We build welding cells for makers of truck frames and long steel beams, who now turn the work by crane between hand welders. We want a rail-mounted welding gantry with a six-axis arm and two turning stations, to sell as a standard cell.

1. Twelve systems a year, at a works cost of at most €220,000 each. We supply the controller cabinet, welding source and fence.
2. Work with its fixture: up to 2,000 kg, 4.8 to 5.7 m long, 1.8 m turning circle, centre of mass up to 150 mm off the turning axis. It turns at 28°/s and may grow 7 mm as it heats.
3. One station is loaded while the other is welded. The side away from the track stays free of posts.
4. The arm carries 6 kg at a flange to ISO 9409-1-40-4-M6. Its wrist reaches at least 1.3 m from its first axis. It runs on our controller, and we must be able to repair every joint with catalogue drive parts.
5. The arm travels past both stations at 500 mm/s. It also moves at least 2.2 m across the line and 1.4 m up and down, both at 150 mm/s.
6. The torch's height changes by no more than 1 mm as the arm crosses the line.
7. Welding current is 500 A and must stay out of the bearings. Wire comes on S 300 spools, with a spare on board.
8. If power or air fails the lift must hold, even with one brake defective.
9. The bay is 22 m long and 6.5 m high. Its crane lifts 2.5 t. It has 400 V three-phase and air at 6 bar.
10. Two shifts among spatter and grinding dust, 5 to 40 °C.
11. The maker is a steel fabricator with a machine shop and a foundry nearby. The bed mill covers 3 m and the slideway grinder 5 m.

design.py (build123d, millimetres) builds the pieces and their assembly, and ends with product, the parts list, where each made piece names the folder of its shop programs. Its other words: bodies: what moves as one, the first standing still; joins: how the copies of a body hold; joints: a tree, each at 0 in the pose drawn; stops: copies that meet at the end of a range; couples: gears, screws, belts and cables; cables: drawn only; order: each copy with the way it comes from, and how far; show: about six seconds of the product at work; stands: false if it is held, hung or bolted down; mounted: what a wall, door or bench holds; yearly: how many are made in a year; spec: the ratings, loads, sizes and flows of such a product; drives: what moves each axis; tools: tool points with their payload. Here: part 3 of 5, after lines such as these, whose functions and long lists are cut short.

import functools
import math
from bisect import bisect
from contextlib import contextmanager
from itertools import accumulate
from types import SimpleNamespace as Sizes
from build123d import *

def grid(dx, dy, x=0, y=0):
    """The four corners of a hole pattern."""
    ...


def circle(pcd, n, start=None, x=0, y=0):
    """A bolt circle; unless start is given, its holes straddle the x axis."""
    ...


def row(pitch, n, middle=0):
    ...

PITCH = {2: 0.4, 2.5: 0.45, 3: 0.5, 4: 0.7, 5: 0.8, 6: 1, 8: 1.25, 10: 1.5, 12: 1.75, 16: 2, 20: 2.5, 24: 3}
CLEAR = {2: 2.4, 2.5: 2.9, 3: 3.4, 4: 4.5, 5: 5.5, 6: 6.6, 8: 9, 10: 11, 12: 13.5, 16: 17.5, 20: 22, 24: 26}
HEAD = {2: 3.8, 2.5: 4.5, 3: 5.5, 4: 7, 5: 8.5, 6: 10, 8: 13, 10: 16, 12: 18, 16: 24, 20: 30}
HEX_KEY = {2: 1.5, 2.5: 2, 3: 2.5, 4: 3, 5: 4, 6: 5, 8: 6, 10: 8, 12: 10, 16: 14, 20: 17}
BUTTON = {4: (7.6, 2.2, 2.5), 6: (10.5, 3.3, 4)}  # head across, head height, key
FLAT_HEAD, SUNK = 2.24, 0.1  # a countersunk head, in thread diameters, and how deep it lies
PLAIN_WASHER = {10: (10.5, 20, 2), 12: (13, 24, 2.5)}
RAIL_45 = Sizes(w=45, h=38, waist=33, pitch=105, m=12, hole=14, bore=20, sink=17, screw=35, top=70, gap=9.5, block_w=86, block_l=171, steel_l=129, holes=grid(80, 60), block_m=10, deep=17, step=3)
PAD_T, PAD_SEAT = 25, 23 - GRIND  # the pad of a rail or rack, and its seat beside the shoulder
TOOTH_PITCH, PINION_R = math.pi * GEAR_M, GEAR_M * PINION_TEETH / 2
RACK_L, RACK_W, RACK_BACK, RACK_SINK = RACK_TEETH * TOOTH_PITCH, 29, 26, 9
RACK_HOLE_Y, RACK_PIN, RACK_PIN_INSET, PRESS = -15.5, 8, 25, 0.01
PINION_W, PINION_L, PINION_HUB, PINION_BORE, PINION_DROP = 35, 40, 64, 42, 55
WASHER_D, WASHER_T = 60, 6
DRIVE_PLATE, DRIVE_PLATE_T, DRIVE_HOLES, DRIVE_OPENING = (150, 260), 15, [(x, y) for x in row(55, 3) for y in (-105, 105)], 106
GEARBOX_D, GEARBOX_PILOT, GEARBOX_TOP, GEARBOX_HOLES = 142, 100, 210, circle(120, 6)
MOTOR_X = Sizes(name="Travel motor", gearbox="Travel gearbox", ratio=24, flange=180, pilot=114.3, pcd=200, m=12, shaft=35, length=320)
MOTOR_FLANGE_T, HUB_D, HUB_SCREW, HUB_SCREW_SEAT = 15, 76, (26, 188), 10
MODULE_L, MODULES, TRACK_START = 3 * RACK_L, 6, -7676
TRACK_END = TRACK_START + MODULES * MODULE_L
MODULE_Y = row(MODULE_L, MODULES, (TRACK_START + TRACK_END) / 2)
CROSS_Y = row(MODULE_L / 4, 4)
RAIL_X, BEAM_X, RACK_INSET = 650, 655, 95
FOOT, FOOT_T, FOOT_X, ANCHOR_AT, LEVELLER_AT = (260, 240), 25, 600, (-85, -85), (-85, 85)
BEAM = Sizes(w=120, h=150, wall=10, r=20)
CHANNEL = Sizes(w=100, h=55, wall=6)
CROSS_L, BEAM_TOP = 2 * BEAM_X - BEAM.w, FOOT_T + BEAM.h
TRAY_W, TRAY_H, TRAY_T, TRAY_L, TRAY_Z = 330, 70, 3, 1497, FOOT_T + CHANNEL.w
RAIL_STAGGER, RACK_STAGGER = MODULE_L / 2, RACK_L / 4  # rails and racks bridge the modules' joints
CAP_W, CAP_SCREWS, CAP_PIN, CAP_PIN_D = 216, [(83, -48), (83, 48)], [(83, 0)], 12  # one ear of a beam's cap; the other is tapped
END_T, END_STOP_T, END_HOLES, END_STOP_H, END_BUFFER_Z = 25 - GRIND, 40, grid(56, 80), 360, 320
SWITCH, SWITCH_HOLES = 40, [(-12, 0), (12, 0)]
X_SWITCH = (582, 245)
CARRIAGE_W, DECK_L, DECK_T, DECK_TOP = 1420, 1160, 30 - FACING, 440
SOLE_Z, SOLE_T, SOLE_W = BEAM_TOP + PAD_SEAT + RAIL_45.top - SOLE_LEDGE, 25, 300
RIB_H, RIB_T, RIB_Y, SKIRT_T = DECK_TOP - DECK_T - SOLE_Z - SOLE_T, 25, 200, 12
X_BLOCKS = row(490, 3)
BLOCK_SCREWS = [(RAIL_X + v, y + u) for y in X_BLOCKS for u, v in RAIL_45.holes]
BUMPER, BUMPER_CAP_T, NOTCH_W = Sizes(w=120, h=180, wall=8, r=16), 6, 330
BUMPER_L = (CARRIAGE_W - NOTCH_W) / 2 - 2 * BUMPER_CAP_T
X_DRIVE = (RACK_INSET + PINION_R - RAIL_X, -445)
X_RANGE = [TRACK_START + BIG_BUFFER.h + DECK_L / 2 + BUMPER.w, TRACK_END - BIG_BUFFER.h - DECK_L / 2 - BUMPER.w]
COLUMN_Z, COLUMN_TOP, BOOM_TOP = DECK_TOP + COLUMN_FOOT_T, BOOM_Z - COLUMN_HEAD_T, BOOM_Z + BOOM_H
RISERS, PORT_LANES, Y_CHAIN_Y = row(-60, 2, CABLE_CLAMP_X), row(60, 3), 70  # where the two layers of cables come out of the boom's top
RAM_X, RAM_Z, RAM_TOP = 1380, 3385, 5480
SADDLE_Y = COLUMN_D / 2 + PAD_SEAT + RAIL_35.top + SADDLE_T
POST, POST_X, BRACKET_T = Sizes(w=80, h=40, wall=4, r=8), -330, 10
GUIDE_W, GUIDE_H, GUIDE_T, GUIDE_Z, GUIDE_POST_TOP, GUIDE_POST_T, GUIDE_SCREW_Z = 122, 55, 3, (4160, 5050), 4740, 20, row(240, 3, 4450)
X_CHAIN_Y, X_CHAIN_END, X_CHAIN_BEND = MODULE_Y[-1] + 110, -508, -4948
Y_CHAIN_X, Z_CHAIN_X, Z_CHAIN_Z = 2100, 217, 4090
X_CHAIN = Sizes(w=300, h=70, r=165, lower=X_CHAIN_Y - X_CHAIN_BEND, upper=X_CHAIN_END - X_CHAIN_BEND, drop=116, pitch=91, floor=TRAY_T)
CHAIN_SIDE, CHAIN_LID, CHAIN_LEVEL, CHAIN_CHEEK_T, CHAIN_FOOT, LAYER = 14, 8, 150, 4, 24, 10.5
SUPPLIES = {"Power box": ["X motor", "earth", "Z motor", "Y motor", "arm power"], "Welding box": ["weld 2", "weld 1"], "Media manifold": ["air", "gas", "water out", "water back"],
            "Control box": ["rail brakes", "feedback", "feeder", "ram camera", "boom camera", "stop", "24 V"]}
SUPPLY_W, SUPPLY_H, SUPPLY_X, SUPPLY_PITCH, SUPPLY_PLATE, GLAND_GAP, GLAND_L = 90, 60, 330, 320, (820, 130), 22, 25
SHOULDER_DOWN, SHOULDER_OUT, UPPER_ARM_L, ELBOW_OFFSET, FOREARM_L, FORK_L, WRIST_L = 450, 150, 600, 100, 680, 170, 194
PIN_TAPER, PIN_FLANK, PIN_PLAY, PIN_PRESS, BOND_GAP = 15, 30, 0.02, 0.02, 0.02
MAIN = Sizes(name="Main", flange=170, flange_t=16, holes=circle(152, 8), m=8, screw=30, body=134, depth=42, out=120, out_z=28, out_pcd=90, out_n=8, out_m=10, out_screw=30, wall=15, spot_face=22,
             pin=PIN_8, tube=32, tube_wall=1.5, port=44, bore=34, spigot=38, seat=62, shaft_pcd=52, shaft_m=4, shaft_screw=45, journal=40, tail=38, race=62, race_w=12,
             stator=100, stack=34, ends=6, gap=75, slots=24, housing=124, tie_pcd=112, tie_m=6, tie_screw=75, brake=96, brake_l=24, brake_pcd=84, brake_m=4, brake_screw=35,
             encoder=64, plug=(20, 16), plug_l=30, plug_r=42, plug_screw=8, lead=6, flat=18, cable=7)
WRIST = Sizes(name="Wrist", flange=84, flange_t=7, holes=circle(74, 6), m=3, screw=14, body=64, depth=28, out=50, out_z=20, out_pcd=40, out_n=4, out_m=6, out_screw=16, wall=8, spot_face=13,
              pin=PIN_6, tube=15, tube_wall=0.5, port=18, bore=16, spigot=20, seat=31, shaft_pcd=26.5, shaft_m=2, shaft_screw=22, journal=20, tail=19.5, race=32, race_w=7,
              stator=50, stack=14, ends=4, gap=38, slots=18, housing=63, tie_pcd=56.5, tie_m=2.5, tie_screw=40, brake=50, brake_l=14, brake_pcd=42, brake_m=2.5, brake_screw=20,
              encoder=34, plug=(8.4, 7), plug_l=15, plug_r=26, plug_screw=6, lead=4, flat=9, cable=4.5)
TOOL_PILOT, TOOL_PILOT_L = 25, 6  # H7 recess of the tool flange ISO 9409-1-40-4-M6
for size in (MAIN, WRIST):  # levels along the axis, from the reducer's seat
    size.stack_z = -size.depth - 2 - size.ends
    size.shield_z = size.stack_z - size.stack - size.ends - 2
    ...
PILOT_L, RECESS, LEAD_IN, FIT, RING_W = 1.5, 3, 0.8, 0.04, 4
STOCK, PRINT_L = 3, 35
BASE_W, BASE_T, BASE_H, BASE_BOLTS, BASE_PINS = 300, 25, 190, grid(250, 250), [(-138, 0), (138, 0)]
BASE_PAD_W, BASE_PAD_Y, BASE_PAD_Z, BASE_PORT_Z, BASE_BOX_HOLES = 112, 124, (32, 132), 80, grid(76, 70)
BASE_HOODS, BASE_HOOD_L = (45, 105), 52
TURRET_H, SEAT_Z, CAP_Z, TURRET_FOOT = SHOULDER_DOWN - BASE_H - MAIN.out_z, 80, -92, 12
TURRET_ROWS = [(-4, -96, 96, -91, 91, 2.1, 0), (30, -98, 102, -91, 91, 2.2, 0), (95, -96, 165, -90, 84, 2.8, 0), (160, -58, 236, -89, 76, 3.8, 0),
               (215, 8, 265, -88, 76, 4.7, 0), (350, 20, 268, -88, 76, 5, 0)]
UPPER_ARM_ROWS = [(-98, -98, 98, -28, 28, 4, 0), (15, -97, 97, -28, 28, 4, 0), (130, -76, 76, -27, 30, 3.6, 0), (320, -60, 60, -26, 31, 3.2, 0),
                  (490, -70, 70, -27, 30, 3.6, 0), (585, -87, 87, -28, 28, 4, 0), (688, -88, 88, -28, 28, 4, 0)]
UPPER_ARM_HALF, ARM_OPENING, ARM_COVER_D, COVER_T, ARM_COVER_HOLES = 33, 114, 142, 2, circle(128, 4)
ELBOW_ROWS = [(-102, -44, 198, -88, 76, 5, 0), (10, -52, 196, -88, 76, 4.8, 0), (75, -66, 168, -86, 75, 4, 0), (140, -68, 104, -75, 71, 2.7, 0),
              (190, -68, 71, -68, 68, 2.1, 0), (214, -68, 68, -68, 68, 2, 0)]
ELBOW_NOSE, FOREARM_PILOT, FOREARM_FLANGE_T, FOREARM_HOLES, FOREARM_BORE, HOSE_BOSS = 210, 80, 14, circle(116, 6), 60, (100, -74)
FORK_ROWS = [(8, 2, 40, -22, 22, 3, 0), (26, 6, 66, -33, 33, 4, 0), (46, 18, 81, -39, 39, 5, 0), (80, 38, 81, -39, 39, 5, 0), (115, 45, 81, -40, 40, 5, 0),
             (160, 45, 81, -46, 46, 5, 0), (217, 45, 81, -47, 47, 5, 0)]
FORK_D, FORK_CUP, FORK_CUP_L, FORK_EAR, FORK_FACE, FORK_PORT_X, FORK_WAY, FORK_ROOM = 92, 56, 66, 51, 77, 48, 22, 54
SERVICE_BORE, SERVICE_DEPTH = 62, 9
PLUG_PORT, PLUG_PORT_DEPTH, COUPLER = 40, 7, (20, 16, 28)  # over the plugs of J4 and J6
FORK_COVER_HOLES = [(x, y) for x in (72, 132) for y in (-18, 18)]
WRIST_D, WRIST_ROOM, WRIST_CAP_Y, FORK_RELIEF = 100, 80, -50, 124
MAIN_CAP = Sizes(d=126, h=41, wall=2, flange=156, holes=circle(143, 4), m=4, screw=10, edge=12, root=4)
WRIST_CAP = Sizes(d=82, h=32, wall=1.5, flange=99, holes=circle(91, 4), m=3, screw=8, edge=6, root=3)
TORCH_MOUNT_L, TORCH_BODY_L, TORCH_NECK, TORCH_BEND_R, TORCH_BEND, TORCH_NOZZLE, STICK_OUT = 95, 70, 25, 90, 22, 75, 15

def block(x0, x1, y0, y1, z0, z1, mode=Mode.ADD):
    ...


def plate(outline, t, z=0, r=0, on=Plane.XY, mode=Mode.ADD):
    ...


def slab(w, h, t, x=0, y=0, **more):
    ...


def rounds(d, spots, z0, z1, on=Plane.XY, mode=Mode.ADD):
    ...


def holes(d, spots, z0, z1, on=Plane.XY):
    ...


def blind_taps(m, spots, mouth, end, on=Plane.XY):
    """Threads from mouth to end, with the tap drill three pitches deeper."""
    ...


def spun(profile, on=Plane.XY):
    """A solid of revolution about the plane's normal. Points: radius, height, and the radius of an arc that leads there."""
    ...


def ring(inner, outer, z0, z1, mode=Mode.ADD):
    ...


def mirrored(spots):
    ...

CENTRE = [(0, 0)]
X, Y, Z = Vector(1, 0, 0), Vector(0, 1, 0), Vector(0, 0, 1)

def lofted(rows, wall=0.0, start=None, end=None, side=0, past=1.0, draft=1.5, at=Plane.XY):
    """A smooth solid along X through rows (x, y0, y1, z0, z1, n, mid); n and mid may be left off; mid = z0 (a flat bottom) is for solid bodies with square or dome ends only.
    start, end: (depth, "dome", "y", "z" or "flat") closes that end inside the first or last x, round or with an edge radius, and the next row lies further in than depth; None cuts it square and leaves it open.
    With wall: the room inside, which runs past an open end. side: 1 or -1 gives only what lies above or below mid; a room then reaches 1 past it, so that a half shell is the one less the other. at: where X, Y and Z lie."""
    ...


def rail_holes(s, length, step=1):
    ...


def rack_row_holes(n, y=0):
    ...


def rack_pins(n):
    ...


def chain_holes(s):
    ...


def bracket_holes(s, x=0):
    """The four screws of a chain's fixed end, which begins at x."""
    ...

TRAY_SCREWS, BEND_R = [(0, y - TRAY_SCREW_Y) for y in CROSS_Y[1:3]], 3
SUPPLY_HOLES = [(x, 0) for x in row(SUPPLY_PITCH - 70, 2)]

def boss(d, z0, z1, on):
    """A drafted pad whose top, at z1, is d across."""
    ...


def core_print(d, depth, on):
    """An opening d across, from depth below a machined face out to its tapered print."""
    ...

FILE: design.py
def drafted_end(body, on):
    """Leans an end face that stands upright in the mould back by a degree, from the parting at z = 0."""
    h, across = 120, on.z_dir.cross(Z)
    back = -h * math.tan(math.radians(1))
    wedge = Wire.make_polygon([on.origin + on.z_dir * out + Z * up - across * h for out, up in ((0, 0), (back, h), (10, h), (10, -h), (back, -h))])
    return body.cut(Solid.extrude(Face(wedge), across * 2 * h))


def casting(outside, room, prints):
    add(outside)
    for hollow in (*room, *prints):
        add(hollow, mode=Mode.SUBTRACT)


def faced(d, on, stock=STOCK):
    holes(d, CENTRE, 0, stock + 2, on)


def seat_bore(d, depth, on):
    add(spun([(0, -depth), (d / 2, -depth), (d / 2, -LEAD_IN), (d / 2 + LEAD_IN, 0), (0, 0)], on), mode=Mode.SUBTRACT)


SEAT_DEPTH, SEAT_WALL = 30, 26  # how deep a reducer's seat is bored, and its wall as cast


def reducer_seat(s, on):
    seat_bore(s.body + FIT, SEAT_DEPTH, on)
    blind_taps(s.m, s.holes, 0, s.flange_t - s.screw - 2 * PITCH[s.m], on)


def service_seat(on):
    holes(SERVICE_BORE, CENTRE, -SERVICE_DEPTH, SERVICE_DEPTH, on)


def rim_of(on):
    """The face round the recess that takes a reducer's output at on."""
    return Plane(on.origin - on.z_dir * RECESS, on.x_dir, -on.z_dir)


def output_seat(s, on, spot_faced=True):
    """Pilot recess, screw holes, the diamond pin's seat and cable port; on lies on the output and looks into the link."""
    seat_bore(s.out + FIT, RECESS, rim_of(on))
    holes(CLEAR[s.out_m], s.out_holes, 0, s.wall + 3, on)
    holes(s.pin_seat, s.pin_hole, 0, s.wall + 3, on)
    holes(s.port, CENTRE, 0, s.wall + 3, on)
    if spot_faced:
        holes(s.spot_face, s.out_holes, s.wall, s.wall + 3, on)


BASE_FOOT = Plane((0, 0, 0), X, -Z)
BASE_OUTPUT = Plane((0, 0, BASE_H), X, -Z)
BASE_PAD = Plane((0, BASE_PAD_Y, BASE_PORT_Z), X, Y)


@functools.cache
def arm_base_casting():
    top, ceiling = BASE_H + RECESS + STOCK, BASE_H - MAIN.wall - 2
    with BuildPart() as outside:
        with BuildSketch(Plane.XY.offset(-STOCK)):
            RectangleRounded(BASE_W, BASE_W, 28)
        extrude(amount=BASE_T + STOCK, taper=2)
        add(spun([(0, 0), (128, 0), (128, BASE_T - 1), (119, BASE_T + 10, 12), (115, 120), (104, 152, -60), (93, top - 10, 70), (92, top), (0, top)]))
        with BuildSketch(Plane.XY.offset(BASE_T - 1)):
            with Locations((0, BASE_PAD_Y - 24)):
                RectangleRounded(BASE_PAD_W, 60, 8)
        extrude(amount=BASE_PAD_Z[1] - BASE_T + 1, taper=1.5)
    room = spun([(0, -STOCK - PRINT_L), (99, -STOCK - PRINT_L), (102, -STOCK), (99, 118), (70, ceiling), (0, ceiling)])
    return outside.part, [], [room]


def make_arm_base():
    with BuildPart() as p:
        casting(*arm_base_casting())
        faced(BASE_W * 1.42, BASE_FOOT)
        faced(200, rim_of(BASE_OUTPUT))
        output_seat(MAIN, BASE_OUTPUT)
        holes(CLEAR[16], BASE_BOLTS, 0, BASE_T)
        holes(30, BASE_BOLTS, BASE_T - 2, BASE_T)
        holes(10.02, BASE_PINS, 0, BASE_T)
        block(-BASE_PAD_W / 2, BASE_PAD_W / 2, BASE_PAD_Y, BASE_PAD_Y + 10, *BASE_PAD_Z, Mode.SUBTRACT)
        holes(46, CENTRE, -35, 0, BASE_PAD)
        blind_taps(5, BASE_BOX_HOLES, 0, -11, BASE_PAD)
    return p.part


def make_base_connector():
    """Connector housing with keyed power and feedback inserts; their hoods point to the rear, where J1 doesn't turn."""
    with BuildPart() as p:
        slab(92, 86, 4, r=6)
        slab(60, 80, 130, r=8)
        rounds(34, [(0, z) for z in BASE_HOODS], -BASE_HOOD_L, 0, Plane.YZ)
        rounds(34, [(0, BASE_HOODS[0])], 0, 56, Plane.XZ)  # cap over the encoders' backup battery
        holes(CLEAR[5], BASE_BOX_HOLES, 0, 4)
    return p.part


J1_SEAT = Plane((0, 0, 0), -Y, -X)
J1_SERVICE = Plane((205, -32, 0), Y, X)  # over the first joint's plugs
J2_SEAT = Plane((TURRET_H, SHOULDER_OUT, SEAT_Z), Y, Z)
J2_CAP = Plane((TURRET_H, SHOULDER_OUT, CAP_Z), X, -Z)
J3_SEAT = Plane((0, ELBOW_OFFSET, SEAT_Z), Y - X, Z)
J3_CAP = Plane((0, ELBOW_OFFSET, CAP_Z), X, -Z)
SEAT_BOSS, CAP_BOSS = MAIN.flange + 6, MAIN_CAP.flange + 4
CLAMP_LUGS, CLAMP_HOLES, CLAMP_LUG_Z = circle(118, 3, 0), circle(108, 3, 0), [CAP_Z - SEAT_Z + z for z in (7, 17)]  # they hold the casting on the mill
SPARE_LUG, SPARE_LUG_D = 58, 64  # in the first joint's seat, under the service opening, until the seat is bored


def barrel(seat, cap, stock=STOCK):
    """Round a main joint: the bosses outside, the pads inside, and the two openings."""
    bosses = [boss(SEAT_BOSS, -50, stock, seat), boss(CAP_BOSS, -50, STOCK, cap)]
    pads = [boss(SEAT_BOSS - 4, -SEAT_WALL, 20, seat), boss(CAP_BOSS - 4, -17, 20, cap)]
    lugs = [boss(26, *CLAMP_LUG_Z, Plane(seat.location * Pos(*at))) for at in CLAMP_LUGS]
    return bosses, pads, [core_print(MAIN.body - 2 * STOCK, 40, seat), core_print(MAIN_CAP.d - 2 * MAIN_CAP.wall, 40, cap).cut(*lugs)]


def main_joint_faces(seat, cap, stock=STOCK):
    faced(SEAT_BOSS + 4, seat, stock)
    reducer_seat(MAIN, seat)
    faced(CAP_BOSS + 4, cap)
    blind_taps(MAIN_CAP.m, MAIN_CAP.holes, 0, -10, cap)
    holes(CLEAR[6], CLAMP_HOLES, *CLAMP_LUG_Z, seat)


@functools.cache
def turret_casting():
    bosses, pads, prints = barrel(J2_SEAT, J2_CAP, TURRET_FOOT)  # the casting stands on this boss for its first cut
    prints.append(core_print(MAIN.body - 2 * STOCK, 40, J1_SEAT).cut(boss(SPARE_LUG_D, -18, -8, Plane(J1_SEAT.location * Pos(SPARE_LUG, 0)))))
    outside = drafted_end(lofted(TURRET_ROWS, end=(112, "z")), J1_SEAT.offset(STOCK)).fuse(*bosses, drafted_end(boss(SERVICE_BORE + 14, -75, 1, J1_SERVICE), J1_SERVICE))
    room = lofted(TURRET_ROWS, 11, end=(112, "z")).cut(*pads, boss(260, -SEAT_WALL, 20, J1_SEAT))
    return outside, [room], [*prints, core_print(SERVICE_BORE - 2 * STOCK, 75, J1_SERVICE)]


def make_turret():
    """X runs along J1, Y forward and Z along J2."""
    with BuildPart() as p:
        casting(*turret_casting())
        faced(210, J1_SEAT)
        reducer_seat(MAIN, J1_SEAT)
        service_seat(J1_SERVICE)
        main_joint_faces(J2_SEAT, J2_CAP, TURRET_FOOT)
    return p.part


ARM_OUTPUTS = [Plane((x, 0, RECESS - UPPER_ARM_HALF), X, Z) for x in (0, UPPER_ARM_L)]
ARM_COVERS = [Plane((x, 0, UPPER_ARM_HALF), X, Z) for x in (0, UPPER_ARM_L)]
ARM_BOSS = ARM_COVER_D + 4


@functools.cache
def upper_arm_casting():
    ends = dict(start=(98, "z"), end=(88, "z"))
    rims = [rim_of(on) for on in ARM_OUTPUTS]
    outside = lofted(UPPER_ARM_ROWS, **ends).fuse(*[boss(ARM_BOSS, -24, STOCK, on) for on in rims + ARM_COVERS])
    pads = [boss(ARM_BOSS - 10, -RECESS - MAIN.wall - 2, 10, on) for on in rims] + [boss(ARM_BOSS - 4, -18, 10, on) for on in ARM_COVERS]
    return outside, [lofted(UPPER_ARM_ROWS, 9, **ends).cut(*pads)], [core_print(ARM_OPENING, 30, on) for on in ARM_COVERS]


def make_upper_arm():
    with BuildPart() as p:
        casting(*upper_arm_casting())
        for output, cover in zip(ARM_OUTPUTS, ARM_COVERS):
            faced(ARM_BOSS + 4, rim_of(output))
            output_seat(MAIN, output)
            faced(ARM_BOSS + 4, cover)
            blind_taps(4, ARM_COVER_HOLES, 0, -10, cover)
    return p.part


def make_arm_cover():
    with BuildPart() as p:
        rounds(ARM_COVER_D, CENTRE, 0, COVER_T)
        holes(CLEAR[4], ARM_COVER_HOLES, 0, COVER_T)
    return p.part


ELBOW_FACE = Plane((ELBOW_NOSE, 0, 0), Y, X)
HOSE_PAD = Plane((*HOSE_BOSS, 0), X, -Y)
ELBOW_PORT = Plane((61, 173, 0), Z, Y.rotate(Axis.Z, -30))


@functools.cache
def elbow_casting():
    bosses, pads, prints = barrel(J3_SEAT, J3_CAP)
    outside = drafted_end(lofted(ELBOW_ROWS, start=(100, "z")), ELBOW_FACE.offset(STOCK)).fuse(*bosses, boss(30, -12, STOCK, HOSE_PAD))
    room = lofted(ELBOW_ROWS, 9, start=(100, "z")).cut(*pads, boss(200, -SEAT_WALL, 20, ELBOW_FACE), boss(26, -24, 0, HOSE_PAD))
    return outside, [room], [*prints, core_print(FOREARM_PILOT - 2 * STOCK, 40, ELBOW_FACE)]


def make_elbow_housing():
    """X runs along J4, and Z along J3."""
    with BuildPart() as p:
        casting(*elbow_casting())
        main_joint_faces(J3_SEAT, J3_CAP)
        faced(146, ELBOW_FACE)
        seat_bore(FOREARM_PILOT + FIT, SEAT_DEPTH, ELBOW_FACE)
        blind_taps(8, FOREARM_HOLES, 0, -18, ELBOW_FACE)
        faced(36, HOSE_PAD)
        blind_taps(8, CENTRE, 0, -15, HOSE_PAD)
        holes(PLUG_PORT, CENTRE, -14, 8, ELBOW_PORT)
    return p.part


FOREARM_TUBE_L = FOREARM_L - FORK_L - WRIST.out_z - ELBOW_NOSE
J4_PORT = Plane((0, 41, 165), X, Y)
COUPLER_SEAT = Plane((0, -FOREARM_BORE / 2, J4_PORT.origin.Z), X, Y)


def forearm_profile():
    pilot, seat, top = FOREARM_PILOT / 2, (WRIST.body + FIT) / 2, FOREARM_TUBE_L
    return [(FOREARM_BORE / 2, -6), (pilot - LEAD_IN, -6), (pilot, LEAD_IN - 6), (pilot, 0), (68, 0), (68, FOREARM_FLANGE_T - 2), (66, FOREARM_FLANGE_T), (51.5, FOREARM_FLANGE_T),
            (49.5, FOREARM_FLANGE_T + 2, 2), (44, top - 1), (43, top), (seat + LEAD_IN, top), (seat, top - LEAD_IN), (seat, top - 95), (FOREARM_BORE / 2, top - 98)]


def make_forearm():
    with BuildPart() as p:
        add(spun(forearm_profile()))
        holes(CLEAR[8], FOREARM_HOLES, 0, FOREARM_FLANGE_T)
        blind_taps(WRIST.m, WRIST.holes, FOREARM_TUBE_L, FOREARM_TUBE_L - 8)
        holes(PLUG_PORT, CENTRE, -25, 10, J4_PORT)
        blind_taps(6, CENTRE, 1, -9, COUPLER_SEAT)
    return p.part


J4_OUTPUT = Plane((0, 0, 0), -Y, X)
J5_OUTPUT = Plane((FORK_L, FORK_EAR, 0), X, Y)
FORK_SIDE = Plane((0, FORK_FACE, 0), X, Y)
FORK_MOUTH = Plane((FORK_CUP_L, 0, 0), Y, X)


@functools.cache
def wrist_fork_casting():
    r = FORK_D / 2
    cup = spun([(0, -10), (r, -10), (r, FORK_CUP_L - 11), (r - 12, FORK_CUP_L + 1, -12), (0, FORK_CUP_L + 1)], J4_OUTPUT)
    cup = drafted_end(drafted_end(cup, FORK_MOUTH), rim_of(J4_OUTPUT).offset(STOCK))
    return lofted(FORK_ROWS, end=(47, "y")).fuse(cup), [], [core_print(FORK_CUP, FORK_CUP_L - WRIST.wall - 2, FORK_MOUTH)]


def make_wrist_fork():
    """X runs along J4 and Y along J5; the cables cross from the cup into a way under the side cover."""
    with BuildPart() as p:
        casting(*wrist_fork_casting())
        faced(FORK_D + 6, rim_of(J4_OUTPUT))
        output_seat(WRIST, J4_OUTPUT)
        faced(FORK_RELIEF, rim_of(J5_OUTPUT))
        output_seat(WRIST, J5_OUTPUT, spot_faced=False)
        block(0, FORK_L + 60, FORK_FACE, FORK_FACE + 10, -60, 60, Mode.SUBTRACT)
        floor = FORK_EAR + WRIST.wall - FORK_FACE
        with BuildSketch(FORK_SIDE):
            SlotCenterPoint(((FORK_PORT_X + FORK_L) / 2, 0), (FORK_L, 0), FORK_WAY)
            with Locations((FORK_L, 0)):
                Circle(FORK_ROOM / 2)
        extrude(amount=floor, mode=Mode.SUBTRACT)
        holes(FORK_WAY - 1, [(FORK_PORT_X, 0)], -FORK_FACE, floor, FORK_SIDE)
        blind_taps(4, FORK_COVER_HOLES, 0, -10, FORK_SIDE)
        service_seat(FORK_MOUTH)
    return p.part


def end_cap(bore, h):
    r = bore / 2 + 0.5
    with BuildPart() as p:
        add(spun([(0, 0), (0, -2), (r - 3, -2), (r - 3, -h), (r - 1, -h), (r, 1 - h), (r, -0.5), (r - 0.5, 0)]))
    return p.part


def make_fork_cover():
    with BuildPart() as p:
        with BuildSketch() as shape:
            SlotCenterPoint(((FORK_PORT_X + 10 + FORK_L) / 2, 0), (FORK_L, 0), 50)
            with Locations((FORK_L, 0)):
                Circle(FORK_ROOM / 2 + 5)
            fillet(shape.vertices().filter_by_position(Axis.X, FORK_L - 30, FORK_L - 10), 20)
        extrude(amount=COVER_T)
        holes(CLEAR[4], FORK_COVER_HOLES, 0, COVER_T)
    return p.part


J5_SEAT = Plane((0, FORK_EAR - WRIST.out_z, 0), -X, Y)
J5_RIM = Plane((0, 43, 0), -X, Y)
J5_CAP = Plane((0, WRIST_CAP_Y, 0), X, -Y)
J6_SEAT = Plane((WRIST_L - WRIST.out_z, 0, 0), Z, X)
J6_PORT = Plane((86, -37.5, 0), X, -Y)


@functools.cache
def wrist_casting():
    across, along, r, nose = Plane((0, 0, 0), -X, Y), Plane((0, 0, 0), Y, X), WRIST_D / 2, J6_SEAT.origin.X
    drum = spun([(0, WRIST_CAP_Y - 5), (r, WRIST_CAP_Y - 5), (r, J5_RIM.origin.Y + 5), (0, J5_RIM.origin.Y + 5)], across)
    neck = spun([(0, 0), (42.5, 0), (42.5, 50), (42.5, nose - 16, 600), (42.5, nose + 5), (0, nose + 5)], along)
    room = spun([(0, 0), (26, 0), (26, 50), (33.5, 72), (33.5, nose - 22), (0, nose - 22)], along)
    prints = [core_print(WRIST_ROOM, J5_SEAT.origin.Y - 15 - WRIST_CAP_Y, J5_CAP), core_print(WRIST.body - 2 * STOCK, 40, J5_RIM), core_print(WRIST.body - 2 * STOCK, 40, J6_SEAT)]
    drum = drafted_end(drafted_end(drum, J5_CAP.offset(STOCK)), J5_RIM.offset(STOCK))
    return drum.fuse(drafted_end(neck, J6_SEAT.offset(STOCK))), [room], prints


def make_wrist_housing():
    """Y runs along J5, and X along J6."""
    with BuildPart() as p:
        casting(*wrist_casting())
        faced(WRIST_D + 4, J5_RIM)
        holes(WRIST.flange + 2, CENTRE, 0, 20, J5_SEAT)
        reducer_seat(WRIST, J5_SEAT)
        faced(WRIST_D + 4, J5_CAP)
        blind_taps(WRIST_CAP.m, WRIST_CAP.holes, 0, -8, J5_CAP)
        faced(WRIST_D, J6_SEAT)
        reducer_seat(WRIST, J6_SEAT)
        holes(PLUG_PORT, CENTRE, -20, 10, J6_PORT)
    return p.part

def cap_inside(s):
    r, top = s.d / 2 - s.wall, s.h - s.wall
    return [(0, top), (r - s.edge, top), (r, top - s.edge, s.edge), (r, s.root), (r + s.root, 0, -s.root), (s.flange / 2, 0)]


def spun_cap(s):
    r, edge, root = s.d / 2, s.edge + s.wall, s.root - s.wall
    with BuildPart() as p:
        add(spun(cap_inside(s) + [(s.flange / 2, s.wall), (r + root, s.wall), (r, s.root, root), (r, s.h - edge), (r - edge, s.h, -edge), (0, s.h)]))
        holes(CLEAR[s.m], s.holes, 0, s.wall)
    return p.part


def make_motor_cap():
    return spun_cap(MAIN_CAP)


def make_wrist_cap():
    return spun_cap(WRIST_CAP)


HOSE_EYE = 34


def make_hose_holder():
    with BuildPart() as p:
        rounds(8, CENTRE, -12, 0)
        rounds(24, CENTRE, 0, 16)
        rounds(46, [(0, HOSE_EYE)], -15, 15, Plane.YZ)
        holes(28, [(0, HOSE_EYE)], -15, 15, Plane.YZ)
    return p.part


def make_torch_mount():
    """Breakaway mount with its bellows, on the tool flange ISO 9409-1-40-4-M6."""
    bellows = [(32 + 4 * (k % 2), 50 + 5 * k) for k in range(8)]
    with BuildPart() as p:
        r, end = (TOOL_PILOT - FIT) / 2, 1 - TOOL_PILOT_L
        add(spun([(0, end), (r - 0.5, end), (r, end + 0.5), (r, 0), (37, 0), (37, 48), *bellows, (28, TORCH_MOUNT_L), (0, TORCH_MOUNT_L)]))
        holes(CLEAR[6], WRIST.out_holes, 0, WRIST.wall)
        holes(11, WRIST.out_holes, WRIST.wall, TORCH_MOUNT_L)
        holes(WRIST.pin_seat, WRIST.pin_hole, 0, WRIST.wall)
        holes(20, CENTRE, TORCH_MOUNT_L - 22, TORCH_MOUNT_L)
    return p.part


NECK_END = Pos(TORCH_BEND_R, 0, TORCH_BODY_L + TORCH_NECK) * Rot(0, TORCH_BEND, 0) * Pos(-TORCH_BEND_R, 0, 0)
TORCH_INLET = (-50, 0, 35)


def make_torch_body():
    with BuildPart() as p:
        add(spun([(0, -18), (10, -18), (10, 0), (27, 0), (27, TORCH_BODY_L - 12), (16, TORCH_BODY_L), (0, TORCH_BODY_L)]))
        rounds(30, [TORCH_INLET[1:]], TORCH_INLET[0], 0, Plane.YZ)
    return p.part


def make_torch_neck():
    with BuildPart() as p:
        rounds(20, CENTRE, TORCH_BODY_L, TORCH_BODY_L + TORCH_NECK)
        revolve(p.faces().sort_by(Axis.Z)[-1], Axis((TORCH_BEND_R, 0, TORCH_BODY_L + TORCH_NECK), Y), TORCH_BEND)
        tip = TORCH_NOZZLE  # gas nozzle, contact tip and wire
        add(spun([(0, 0), (13, 0), (13, tip - 22), (9.5, tip), (8, tip), (8, tip - 20), (4, tip - 20), (3, tip - 2), (0.6, tip - 2), (0.6, tip + STICK_OUT), (0, tip + STICK_OUT)], Plane(NECK_END)))
    return p.part


# ======== Standard fasteners

def cap_screw(m, length):
    with BuildPart() as p:
        rounds(m, CENTRE, -length, 0)
        rounds(HEAD[m], CENTRE, 0, m)
        plate(circle(HEX_KEY[m] / math.cos(math.pi / 6), 6), m, 0.45 * m, mode=Mode.SUBTRACT)
    return p.part


def button_screw(m, length):
    d, h, key = BUTTON[m]
    with BuildPart() as p:
        add(spun([(0, -length), (m / 2, -length), (m / 2, 0), (d / 2, 0), (d / 2, h * 0.15), (key * 0.62, h, -d / 2), (0, h)]))
        plate(circle(key / math.cos(math.pi / 6), 6), h, 0.4 * h, mode=Mode.SUBTRACT)
    return p.part


def flat_screw(m, length):
    r = FLAT_HEAD * m / 2
    with BuildPart() as p:
        add(spun([(0, -length), (m / 2, -length), (m / 2, m / 2 - r), (r, 0), (0, 0)]))
        plate(circle(BUTTON[m][2] / math.cos(math.pi / 6), 6), m, -0.4 * m, mode=Mode.SUBTRACT)
    return p.part


def hex_bolt(m, length):
    with BuildPart() as p:
        rounds(m, CENTRE, -length, 0)
        plate(circle(1.5 * m / math.cos(math.pi / 6), 6, 0), 0.625 * m)
    return p.part


def washer(m):
    bore, outside, t = PLAIN_WASHER[m]
    with BuildPart() as p:
        ring(bore, outside, 0, t)
    return p.part


def dowel(d, length):
    with BuildPart() as p:
        rounds(d, CENTRE, 0, length)
        chamfer(p.edges().filter_by(GeomType.CIRCLE), d / 10)
    return p.part


def diamond_pin(s):
    """Its shoulder stands on z = 0. The head bears on two lands along Y, and is relieved along X."""
    r, shank, c = (s.d - PIN_PLAY) / 2, s.shank / 2, s.shank / 10
    half = [(s.land / 2, -r), (s.land / 2 + r * math.tan(math.radians(PIN_FLANK)), 0), (s.land / 2, r)]
    with BuildPart() as p:
        add(spun([(0, 0), (r, 0), (r, s.head - s.tip), (r - s.tip * math.tan(math.radians(PIN_TAPER)), s.head), (0, s.head)]))
        plate([(0, -s.d), *half, (0, s.d), *mirrored(half)[::-1]], s.head, mode=Mode.INTERSECT)
        add(spun([(0, -s.shank_l), (shank - c, -s.shank_l), (shank, c - s.shank_l), (shank, 0), (0, 0)]))
    return p.part


# ======== The layout: where each copy goes, in the order of assembly

PLACES, BODIES, JOINS, JOINTS, COUPLES, DRIVES, STOPS, CABLES, MOUNTED, ORDER = {}, {"frame": []}, [], [], [], [], [], [], [], []
NOW = Sizes(body="frame", place=Location(), steps=ORDER)


@contextmanager
def at(place=Location(), body=None, steps=None):
    """Lays out what follows from this place, and on this body."""
    before = dict(vars(NOW))
    NOW.place, NOW.body, NOW.steps = NOW.place * place, body or NOW.body, NOW.steps if steps is None else steps
    yield
    vars(NOW).update(before)


@contextmanager
def group(name, way=Z, travel=300):
    """What follows is built on the bench, and then brought in from way."""
    steps = []
    with at(steps=steps):
        yield
    NOW.steps += [{"group": name, "steps": steps}, {"put": ["@" + name], "from": toward(way), "travel": travel}]


def spot(*point):
    return [round(v, 4) for v in (NOW.place * Pos(*point)).position]


def toward(way, place=Location()):
    turn = Location((0, 0, 0), tuple((NOW.place * place).orientation))
    return [round(v, 7) for v in (turn * Pos(way)).position]


def put(name, *places, way=None, travel=60, body=None, together=False, **joins):
    """One step: copies that come in along their own Z, or from way. weld=, press=, glue= join each to the copies named."""
    places, known = places or [Location()], PLACES.setdefault(name, [])
    names = [f"{name}-{len(known) + k + 1}" for k in range(len(places))]
    known += [NOW.place * place for place in places]
    BODIES.setdefault(body or NOW.body, []).extend(names)
    JOINS.extend([one, other, kind] for kind, others in joins.items() for other in others for one in names)
    if together:
        NOW.steps[-1]["put"] += names
    else:
        NOW.steps.append({"put": list(names), "from": toward(Z, places[0]) if way is None else toward(way), "travel": travel})
    return names


def screws(m, length, spots, z=0, on=Location(), kind="Cap screw", travel=0):
    return put(f"{kind} M{m}x{length}", *[on * Pos(x, y, z) for x, y in spots], travel=travel or length + 2)


def detour(move):
    """The last step's copies first come in sideways, from move."""
    step = NOW.steps[-1]
    step["path"] = [list(Vector(step.pop("from")) * step.pop("travel")), list(move)]


def facing(origin, z, x=X):
    return Plane(origin, x, z).location


def front(y, x=0, z=0):
    """For a plate drawn in x and z, whose thickness runs toward the viewer."""
    return facing((x, y, z), -Y)


def side(x, y=0, z=0):
    """For a plate drawn in y and z, whose thickness runs to the right."""
    return facing((x, y, z), X, Y)


def under(spots):
    """A hole pattern as seen from FLIP."""
    return [(x, -y) for x, y in spots]


FLIP, HALF_TURN, EARTH = Rot(180, 0, 0), Rot(0, 0, 180), "green plastic"


def joint(name, kind, on, moves, axis=Z, limits=None, **more):
    JOINTS.append({"name": name, "type": kind, "on": on, "moves": moves, "at": spot(0, 0, 0), "axis": toward(axis), **({"range": limits} if limits else {}), **more})


def via(*points, r=0):
    """Corners of a cable's way, on the present body; r is their bend radius if it is more than the least."""
    return [(NOW.body, Vector(spot(*point)), r) for point in points]


def cable(d, corners, finish="black rubber"):
    ways = [(b[1] - a[1]).normalized() for a, b in zip(corners, corners[1:])]
    marks = [(*corners[0][:2], ways[0])]
    for (body, point, r), a, b in zip(corners[1:], ways, ways[1:]):
        half = math.radians(a.get_angle(b)) / 2
        lead = max(max(r, 3.1 * d) * math.tan(half), d / 4 * (half > 1e-3))
        crown = [(body, point + (b - a).normalized() * r * (1 / math.cos(half) - 1), (a + b).normalized())] if lead > 100 else []
        marks += [(body, point - a * lead, a), *crown, (body, point + b * lead, b)]
    marks.append((*corners[-1][:2], ways[-1]))
    marks = marks[:1] + [b for a, b in zip(marks, marks[1:]) if (b[1] - a[1]).length > d / 5]
    CABLES.append({"d": d, "finish": finish, "through": [[body, [round(v, 2) for v in point], [round(v, 4) for v in way]] for body, point, way in marks]})


def lay_rail(name, s, length, start=-math.inf):
    put(name, Pos(0, 0, PAD_SEAT))
    screws(s.m, s.screw, [hole for hole in rail_holes(s, length, s.step) if hole[0] > start], PAD_SEAT + s.h - s.sink)


def lay_rack(name, n, pads):
    """pads: those that take its two dowels."""
    rack = put(name, Pos(0, 0, PAD_SEAT))
    screws(8, 35, rack_row_holes(n), PAD_SEAT + RACK_W - RACK_SINK)
    for pin, under_it in zip(rack_pins(n), pads):
        put(f"Dowel {RACK_PIN}x40", Pos(*pin, PAD_SEAT - 16), press=[under_it])
    return rack


def place_of(copy):
    name, _, number = copy.rpartition("-")
    return PLACES[name][int(number) - 1]


def drive_unit(name, m, tooth):
    """Plate, gearbox, splined pinion and motor; Z points to the motor, and one tooth along tooth. Gives the pinion, the motor's parts and its socket."""
    carrier, shaft, spinner = NOW.body, name + " pinion", name + " rotor"
    keyed = NOW.place.inverse() * facing(spot(0, 0, 0), toward(Z), tooth)
    with group(name + " drive", travel=130):
        put("Drive plate")
        put(m.gearbox + " housing", travel=115)
        output = put(m.gearbox + " output", keyed, body=shaft, together=True)
        sun = put(m.gearbox + " input", body=spinner, together=True)
        screws(8, 20, under(GEARBOX_HOLES), -8.5, FLIP)
        with at(keyed, shaft):
            pinion = put("Pinion", Pos(0, 0, -PINION_DROP - PINION_L), way=-Z, travel=PINION_L + 10)
            put("End washer", FLIP * Pos(0, 0, PINION_DROP + PINION_L))
            screws(12, 30, CENTRE, PINION_DROP + PINION_L + WASHER_T, FLIP, "Hex bolt")
        motor = put(m.name + " case", Pos(0, 0, GEARBOX_TOP)) + put(m.name + " rotor", Pos(0, 0, GEARBOX_TOP), body=spinner, together=True, clamp=sun)
        screws(m.m, 35, circle(m.pcd, 4), GEARBOX_TOP + MOTOR_FLANGE_T)
        put("Cap screw M8x30", front(-HUB_SCREW_SEAT, *HUB_SCREW), travel=130, body=spinner)
    put("Washer M12", *[Pos(x, y, DRIVE_PLATE_T) for x, y in DRIVE_HOLES], travel=150)
    screws(12, 35, DRIVE_HOLES, DRIVE_PLATE_T + PLAIN_WASHER[12][2], travel=170)
    joint(shaft, "hinge", carrier, shaft)
    joint(spinner, "hinge", carrier, spinner)
    gearing = {"follows": spinner, "drive": shaft, "ratio": m.ratio, "between": sun + output, "unit": True}
    return Sizes(pinion=pinion, motor=motor, gearing=gearing, socket=NOW.place * facing((0, m.flange / 2 + 28, GEARBOX_TOP + m.length - 70), Y))


def rack_drive(name, m, racks, advance, **rating):
    """advance: the way that the pinion runs along the racks as the joint's value rises."""
    seen = {copy: (place_of(copy).inverse() * NOW.place).position for copy in racks}
    nearest = min(racks, key=lambda copy: abs(seen[copy].X))
    lag = -math.remainder(seen[nearest].X, TOOTH_PITCH) / PINION_R
    lie = Plane(place_of(nearest))
    unit = drive_unit(name, m, lie.x_dir * math.sin(lag) - lie.y_dir * math.cos(lag))
    sense = advance.cross(-lie.y_dir).dot(Vector(toward(Z)))
    COUPLES.extend([{"follows": name + " pinion", "drive": name, "ratio": math.degrees(sense / PINION_R), "between": unit.pinion + [nearest]}, unit.gearing])
    DRIVES.append({"joint": name, "by": unit.motor, "brake": True, **rating})
    return unit.socket


def limit_switch(place):
    put("Limit switch", place)
    screws(5, 30, SWITCH_HOLES, 20, place)


def cover(name, place, spots, m=4, length=10, t=COVER_T, kind="Button screw"):
    put(name, place)
    screws(m, length, spots, t, place, kind)


def lay_chain(name, s, fixed, **way_in):
    """The chain comes with the brackets of its fixed end, which are screwed to the body fixed."""
    put(name, **way_in)
    with at(Pos(0, 0, -s.floor), fixed):
        put(name + " bracket", *[Pos(s.pitch / 2, 0, 0) * turn for turn in (Location(), HALF_TURN)], together=True)
        screws(6, 12, bracket_holes(s), CHAIN_CHEEK_T)


def anchor_down(plates):
    places = [NOW.place.inverse() * place_of(copy) for copy in plates]
    put("Hex bolt M24x40", *[place * Pos(*LEVELLER_AT, 40) for place in places])
    MOUNTED.extend(plates + put("Floor anchor", *[place * Pos(*ANCHOR_AT) for place in places]))


# ---- Track
X_CHAIN_AT = facing((0, X_CHAIN_Y, TRAY_Z + TRAY_T), Z, -Y)
Y_CHAIN_AT = Pos(Y_CHAIN_X, Y_CHAIN_Y, BOOM_TOP)
Z_CHAIN_AT = facing((RAM_X + Z_CHAIN_X, SADDLE_Y + GUIDE_T, Z_CHAIN_Z), Y, Z)
SUPPLY_Y = MODULE_Y[-1] + MODULE_L / 4
SUPPLY_PLATES = [facing((hand * SUPPLY_X, SUPPLY_Y, TRAY_Z), Z, Y * hand) for hand in (1, -1)]
SUPPLY_AT = dict(zip(SUPPLIES, [place * Pos(x, 0, BRACKET_T) for place in SUPPLY_PLATES for x in row(SUPPLY_PITCH, 2)]))
TRACK_EARTH = facing((BEAM_X - BEAM.w / 2, SUPPLY_Y, FOOT_T + BEAM.h / 2), -X, -Y)
X_RACKS, X_BUFFERS, CAPS = [], [], {}
for number, middle in enumerate(MODULE_Y):
    last = number == MODULES - 1
    with at(Pos(0, middle, 0)):
        with group(f"track module {number + 1}", Y):
            beams, crosses, feet = [], [], []
            for turn, hand in ((Location(), 1), (HALF_TURN, -1)):
                with at(turn):
                    beam = put("Track beam", front(MODULE_L / 2 - END_T, BEAM_X, FOOT_T + BEAM.h / 2), way=X, weld=crosses)
                    beams += beam
                    for y in CROSS_Y * (not crosses):
                        crosses += put("Cross channel", facing((0, y, FOOT_T + CHANNEL.w / 2), X, Z), way=Z, travel=160, weld=beam)
                        crosses += put("Cross channel", facing((0, y, FOOT_T + CHANNEL.w / 2), -X, Z), way=Z, travel=160, weld=beam + crosses[-1:])
                    feet += put("Levelling plate", *[Pos(FOOT_X, y, 0) for y in CROSS_Y], way=-Z, weld=beam)
                    for end in (-1, 1):
                        out = Y * end * hand
                        CAPS.setdefault((number, end), []).extend(put("Beam cap", facing(out * (MODULE_L / 2 - END_T) + (BEAM_X, 0, FOOT_T + BEAM.h / 2), out, Z.cross(out)), weld=beam))
                    strip = put("Track pad" if hand > 0 else "Track rack pad", facing((RAIL_X, 0, BEAM_TOP), Z, Y), weld=beam)
                    if hand > 0 and (last or not number):
                        put("Track cam", facing((X_SWITCH[0], X_SWITCH[1] + X_RANGE[last] - middle, BEAM_TOP + PAD_T), Z, Y), weld=strip)
            if last:
                with at(NOW.place.inverse()):
                    put("Chain anchor", X_CHAIN_AT * Pos(0, 0, -TRAY_T - BRACKET_T), way=-Z, travel=150, weld=beams)
                    put("Supply plate", *SUPPLY_PLATES, weld=crosses[4:])
                    put("Earth stud", TRACK_EARTH, weld=beams[:1])
        anchor_down(feet)
        for y in row(MODULE_L / 2, 2)[:1 if last else 2]:
            cover("Tray", Pos(0, y, TRAY_Z), TRAY_SCREWS, 4, 10, TRAY_T - SUNK, "Flat screw")
    # The caps' dowel holes are reamed in pairs, with the seats of both modules in line.
    for cap in CAPS[number - 1, 1] + CAPS[number, -1] if number else []:
        screws(16, 45, under(CAP_SCREWS), 0, place_of(cap) * FLIP)
    for cap in [] if last else CAPS[number, 1]:
        put(f"Dowel {CAP_PIN_D}x40", *[place_of(cap) * Pos(*pin, END_T - 20) for pin in CAP_PIN + mirrored(CAP_PIN)], press=[cap])
with at(Pos(0, TRACK_START - MODULE_L / 4, 0)):  # the chain's bend runs out past the track's near end
    for number, y in enumerate(CROSS_Y[1:3]):
        with group(f"tray stand {number + 1}"):
            foot = put("Levelling plate", Pos(0, y, 0))
            put("Tray stand", facing((0, y, FOOT_T + CHANNEL.w / 2), X, Z), way=Z, weld=foot)
        anchor_down(foot)
    cover("Tray", Pos(0, 0, TRAY_Z), TRAY_SCREWS, 4, 10, TRAY_T - SUNK, "Flat screw")
for x in (-RAIL_X, RAIL_X):
    for y in MODULE_Y[:-1]:
        with at(facing((x, y + RAIL_STAGGER, BEAM_TOP), Z, Y)):
            lay_rail("Track rail", RAIL_45, MODULE_L)
    for y, inward in ((TRACK_START, Y), (TRACK_END, -Y)):
        with at(facing((x, y, BEAM_TOP), Z, inward)):
            lay_rail("Track end rail", RAIL_45, MODULE_L, start=0)
for k in range(3 * MODULES - 1):
    with at(facing((RACK_INSET - RAIL_X, TRACK_START + RACK_STAGGER + (k + 0.5) * RACK_L, BEAM_TOP), Z, -Y)):
        X_RACKS += lay_rack("Track rack", 1, [f"Track rack pad-{end // 3 + 1}" for end in (k + 1, k)])
for name, place in SUPPLY_AT.items():
    cover(name, place, SUPPLY_HOLES, 6, 12, 4)

# ---- Carriage, column and boom
joint("X travel", "slide", "frame", "gantry", Y, X_RANGE)
with at(body="gantry"):
    with at(X_CHAIN_AT):
        lay_chain("Track chain", X_CHAIN, "frame", travel=100)
    for y in X_BLOCKS:
        put("Track block", *[facing((x, y, BEAM_TOP + PAD_SEAT), Z, Y) for x in (-RAIL_X, RAIL_X)], way=Y, travel=round(TRACK_END - y + 150))
    with group("carriage"):
        deck = put("Deck", Pos(0, 0, DECK_TOP - DECK_T))
        ribs = put("Carriage rib", *[front(y + RIB_T / 2, 0, SOLE_Z + SOLE_T) for y in (-RIB_Y, RIB_Y)], way=-Z, weld=deck)
        for name, x in (("Drive sole", -CARRIAGE_W / 2), ("Sole", CARRIAGE_W / 2 - SKIRT_T)):
            skirt = put("Carriage skirt", side(x, 0, SOLE_Z + SOLE_T), way=-Z, travel=150, weld=deck + ribs)
            put(name, Pos(0, 0, SOLE_Z), way=-Z, weld=ribs + skirt)
        BUMPERS = []
        for x, y in grid((CARRIAGE_W + NOTCH_W) / 2, DECK_L + BUMPER.w):
            with at(side(x - BUMPER_L / 2, y, DECK_TOP - BUMPER.h / 2)):
                BUMPERS += put("Bumper", way=X * math.copysign(1, y), weld=deck)
                put("Bumper cap", FLIP, weld=BUMPERS[-1:])
                put("Bumper cap", Pos(0, 0, BUMPER_L), weld=BUMPERS[-1:])
        limit_switch(Pos(*X_SWITCH, SOLE_Z) * FLIP)
    put("Cap screw M10x35", *[Pos(x, y, SOLE_Z + SOLE_T) for x, y in BLOCK_SCREWS + mirrored(BLOCK_SCREWS)], travel=200)
    screws(6, 40, [(v, X_CHAIN_Y - u) for u, v in chain_holes(X_CHAIN)], DECK_TOP)
    with at(Pos(*X_DRIVE, SOLE_Z + SOLE_T)):
        X_SOCKET = rack_drive("X travel", MOTOR_X, X_RACKS, Y, rated=10000, peak=20000, speed=500)
for cap in CAPS[0, -1] + CAPS[MODULES - 1, 1]:
    with at(place_of(cap) * Pos(0, 0, END_T)):
        put("End stop")
        screws(16, 60, END_HOLES, END_STOP_T)
        X_BUFFERS += put("Track buffer", Pos(0, END_BUFFER_Z - FOOT_T - BEAM.h / 2, 0) * FLIP)
STOPS += [{"joint": "X travel", "at": X_RANGE[k], "between": [BUMPERS[2 + k], X_BUFFERS[2 * k]]} for k in (0, 1)]
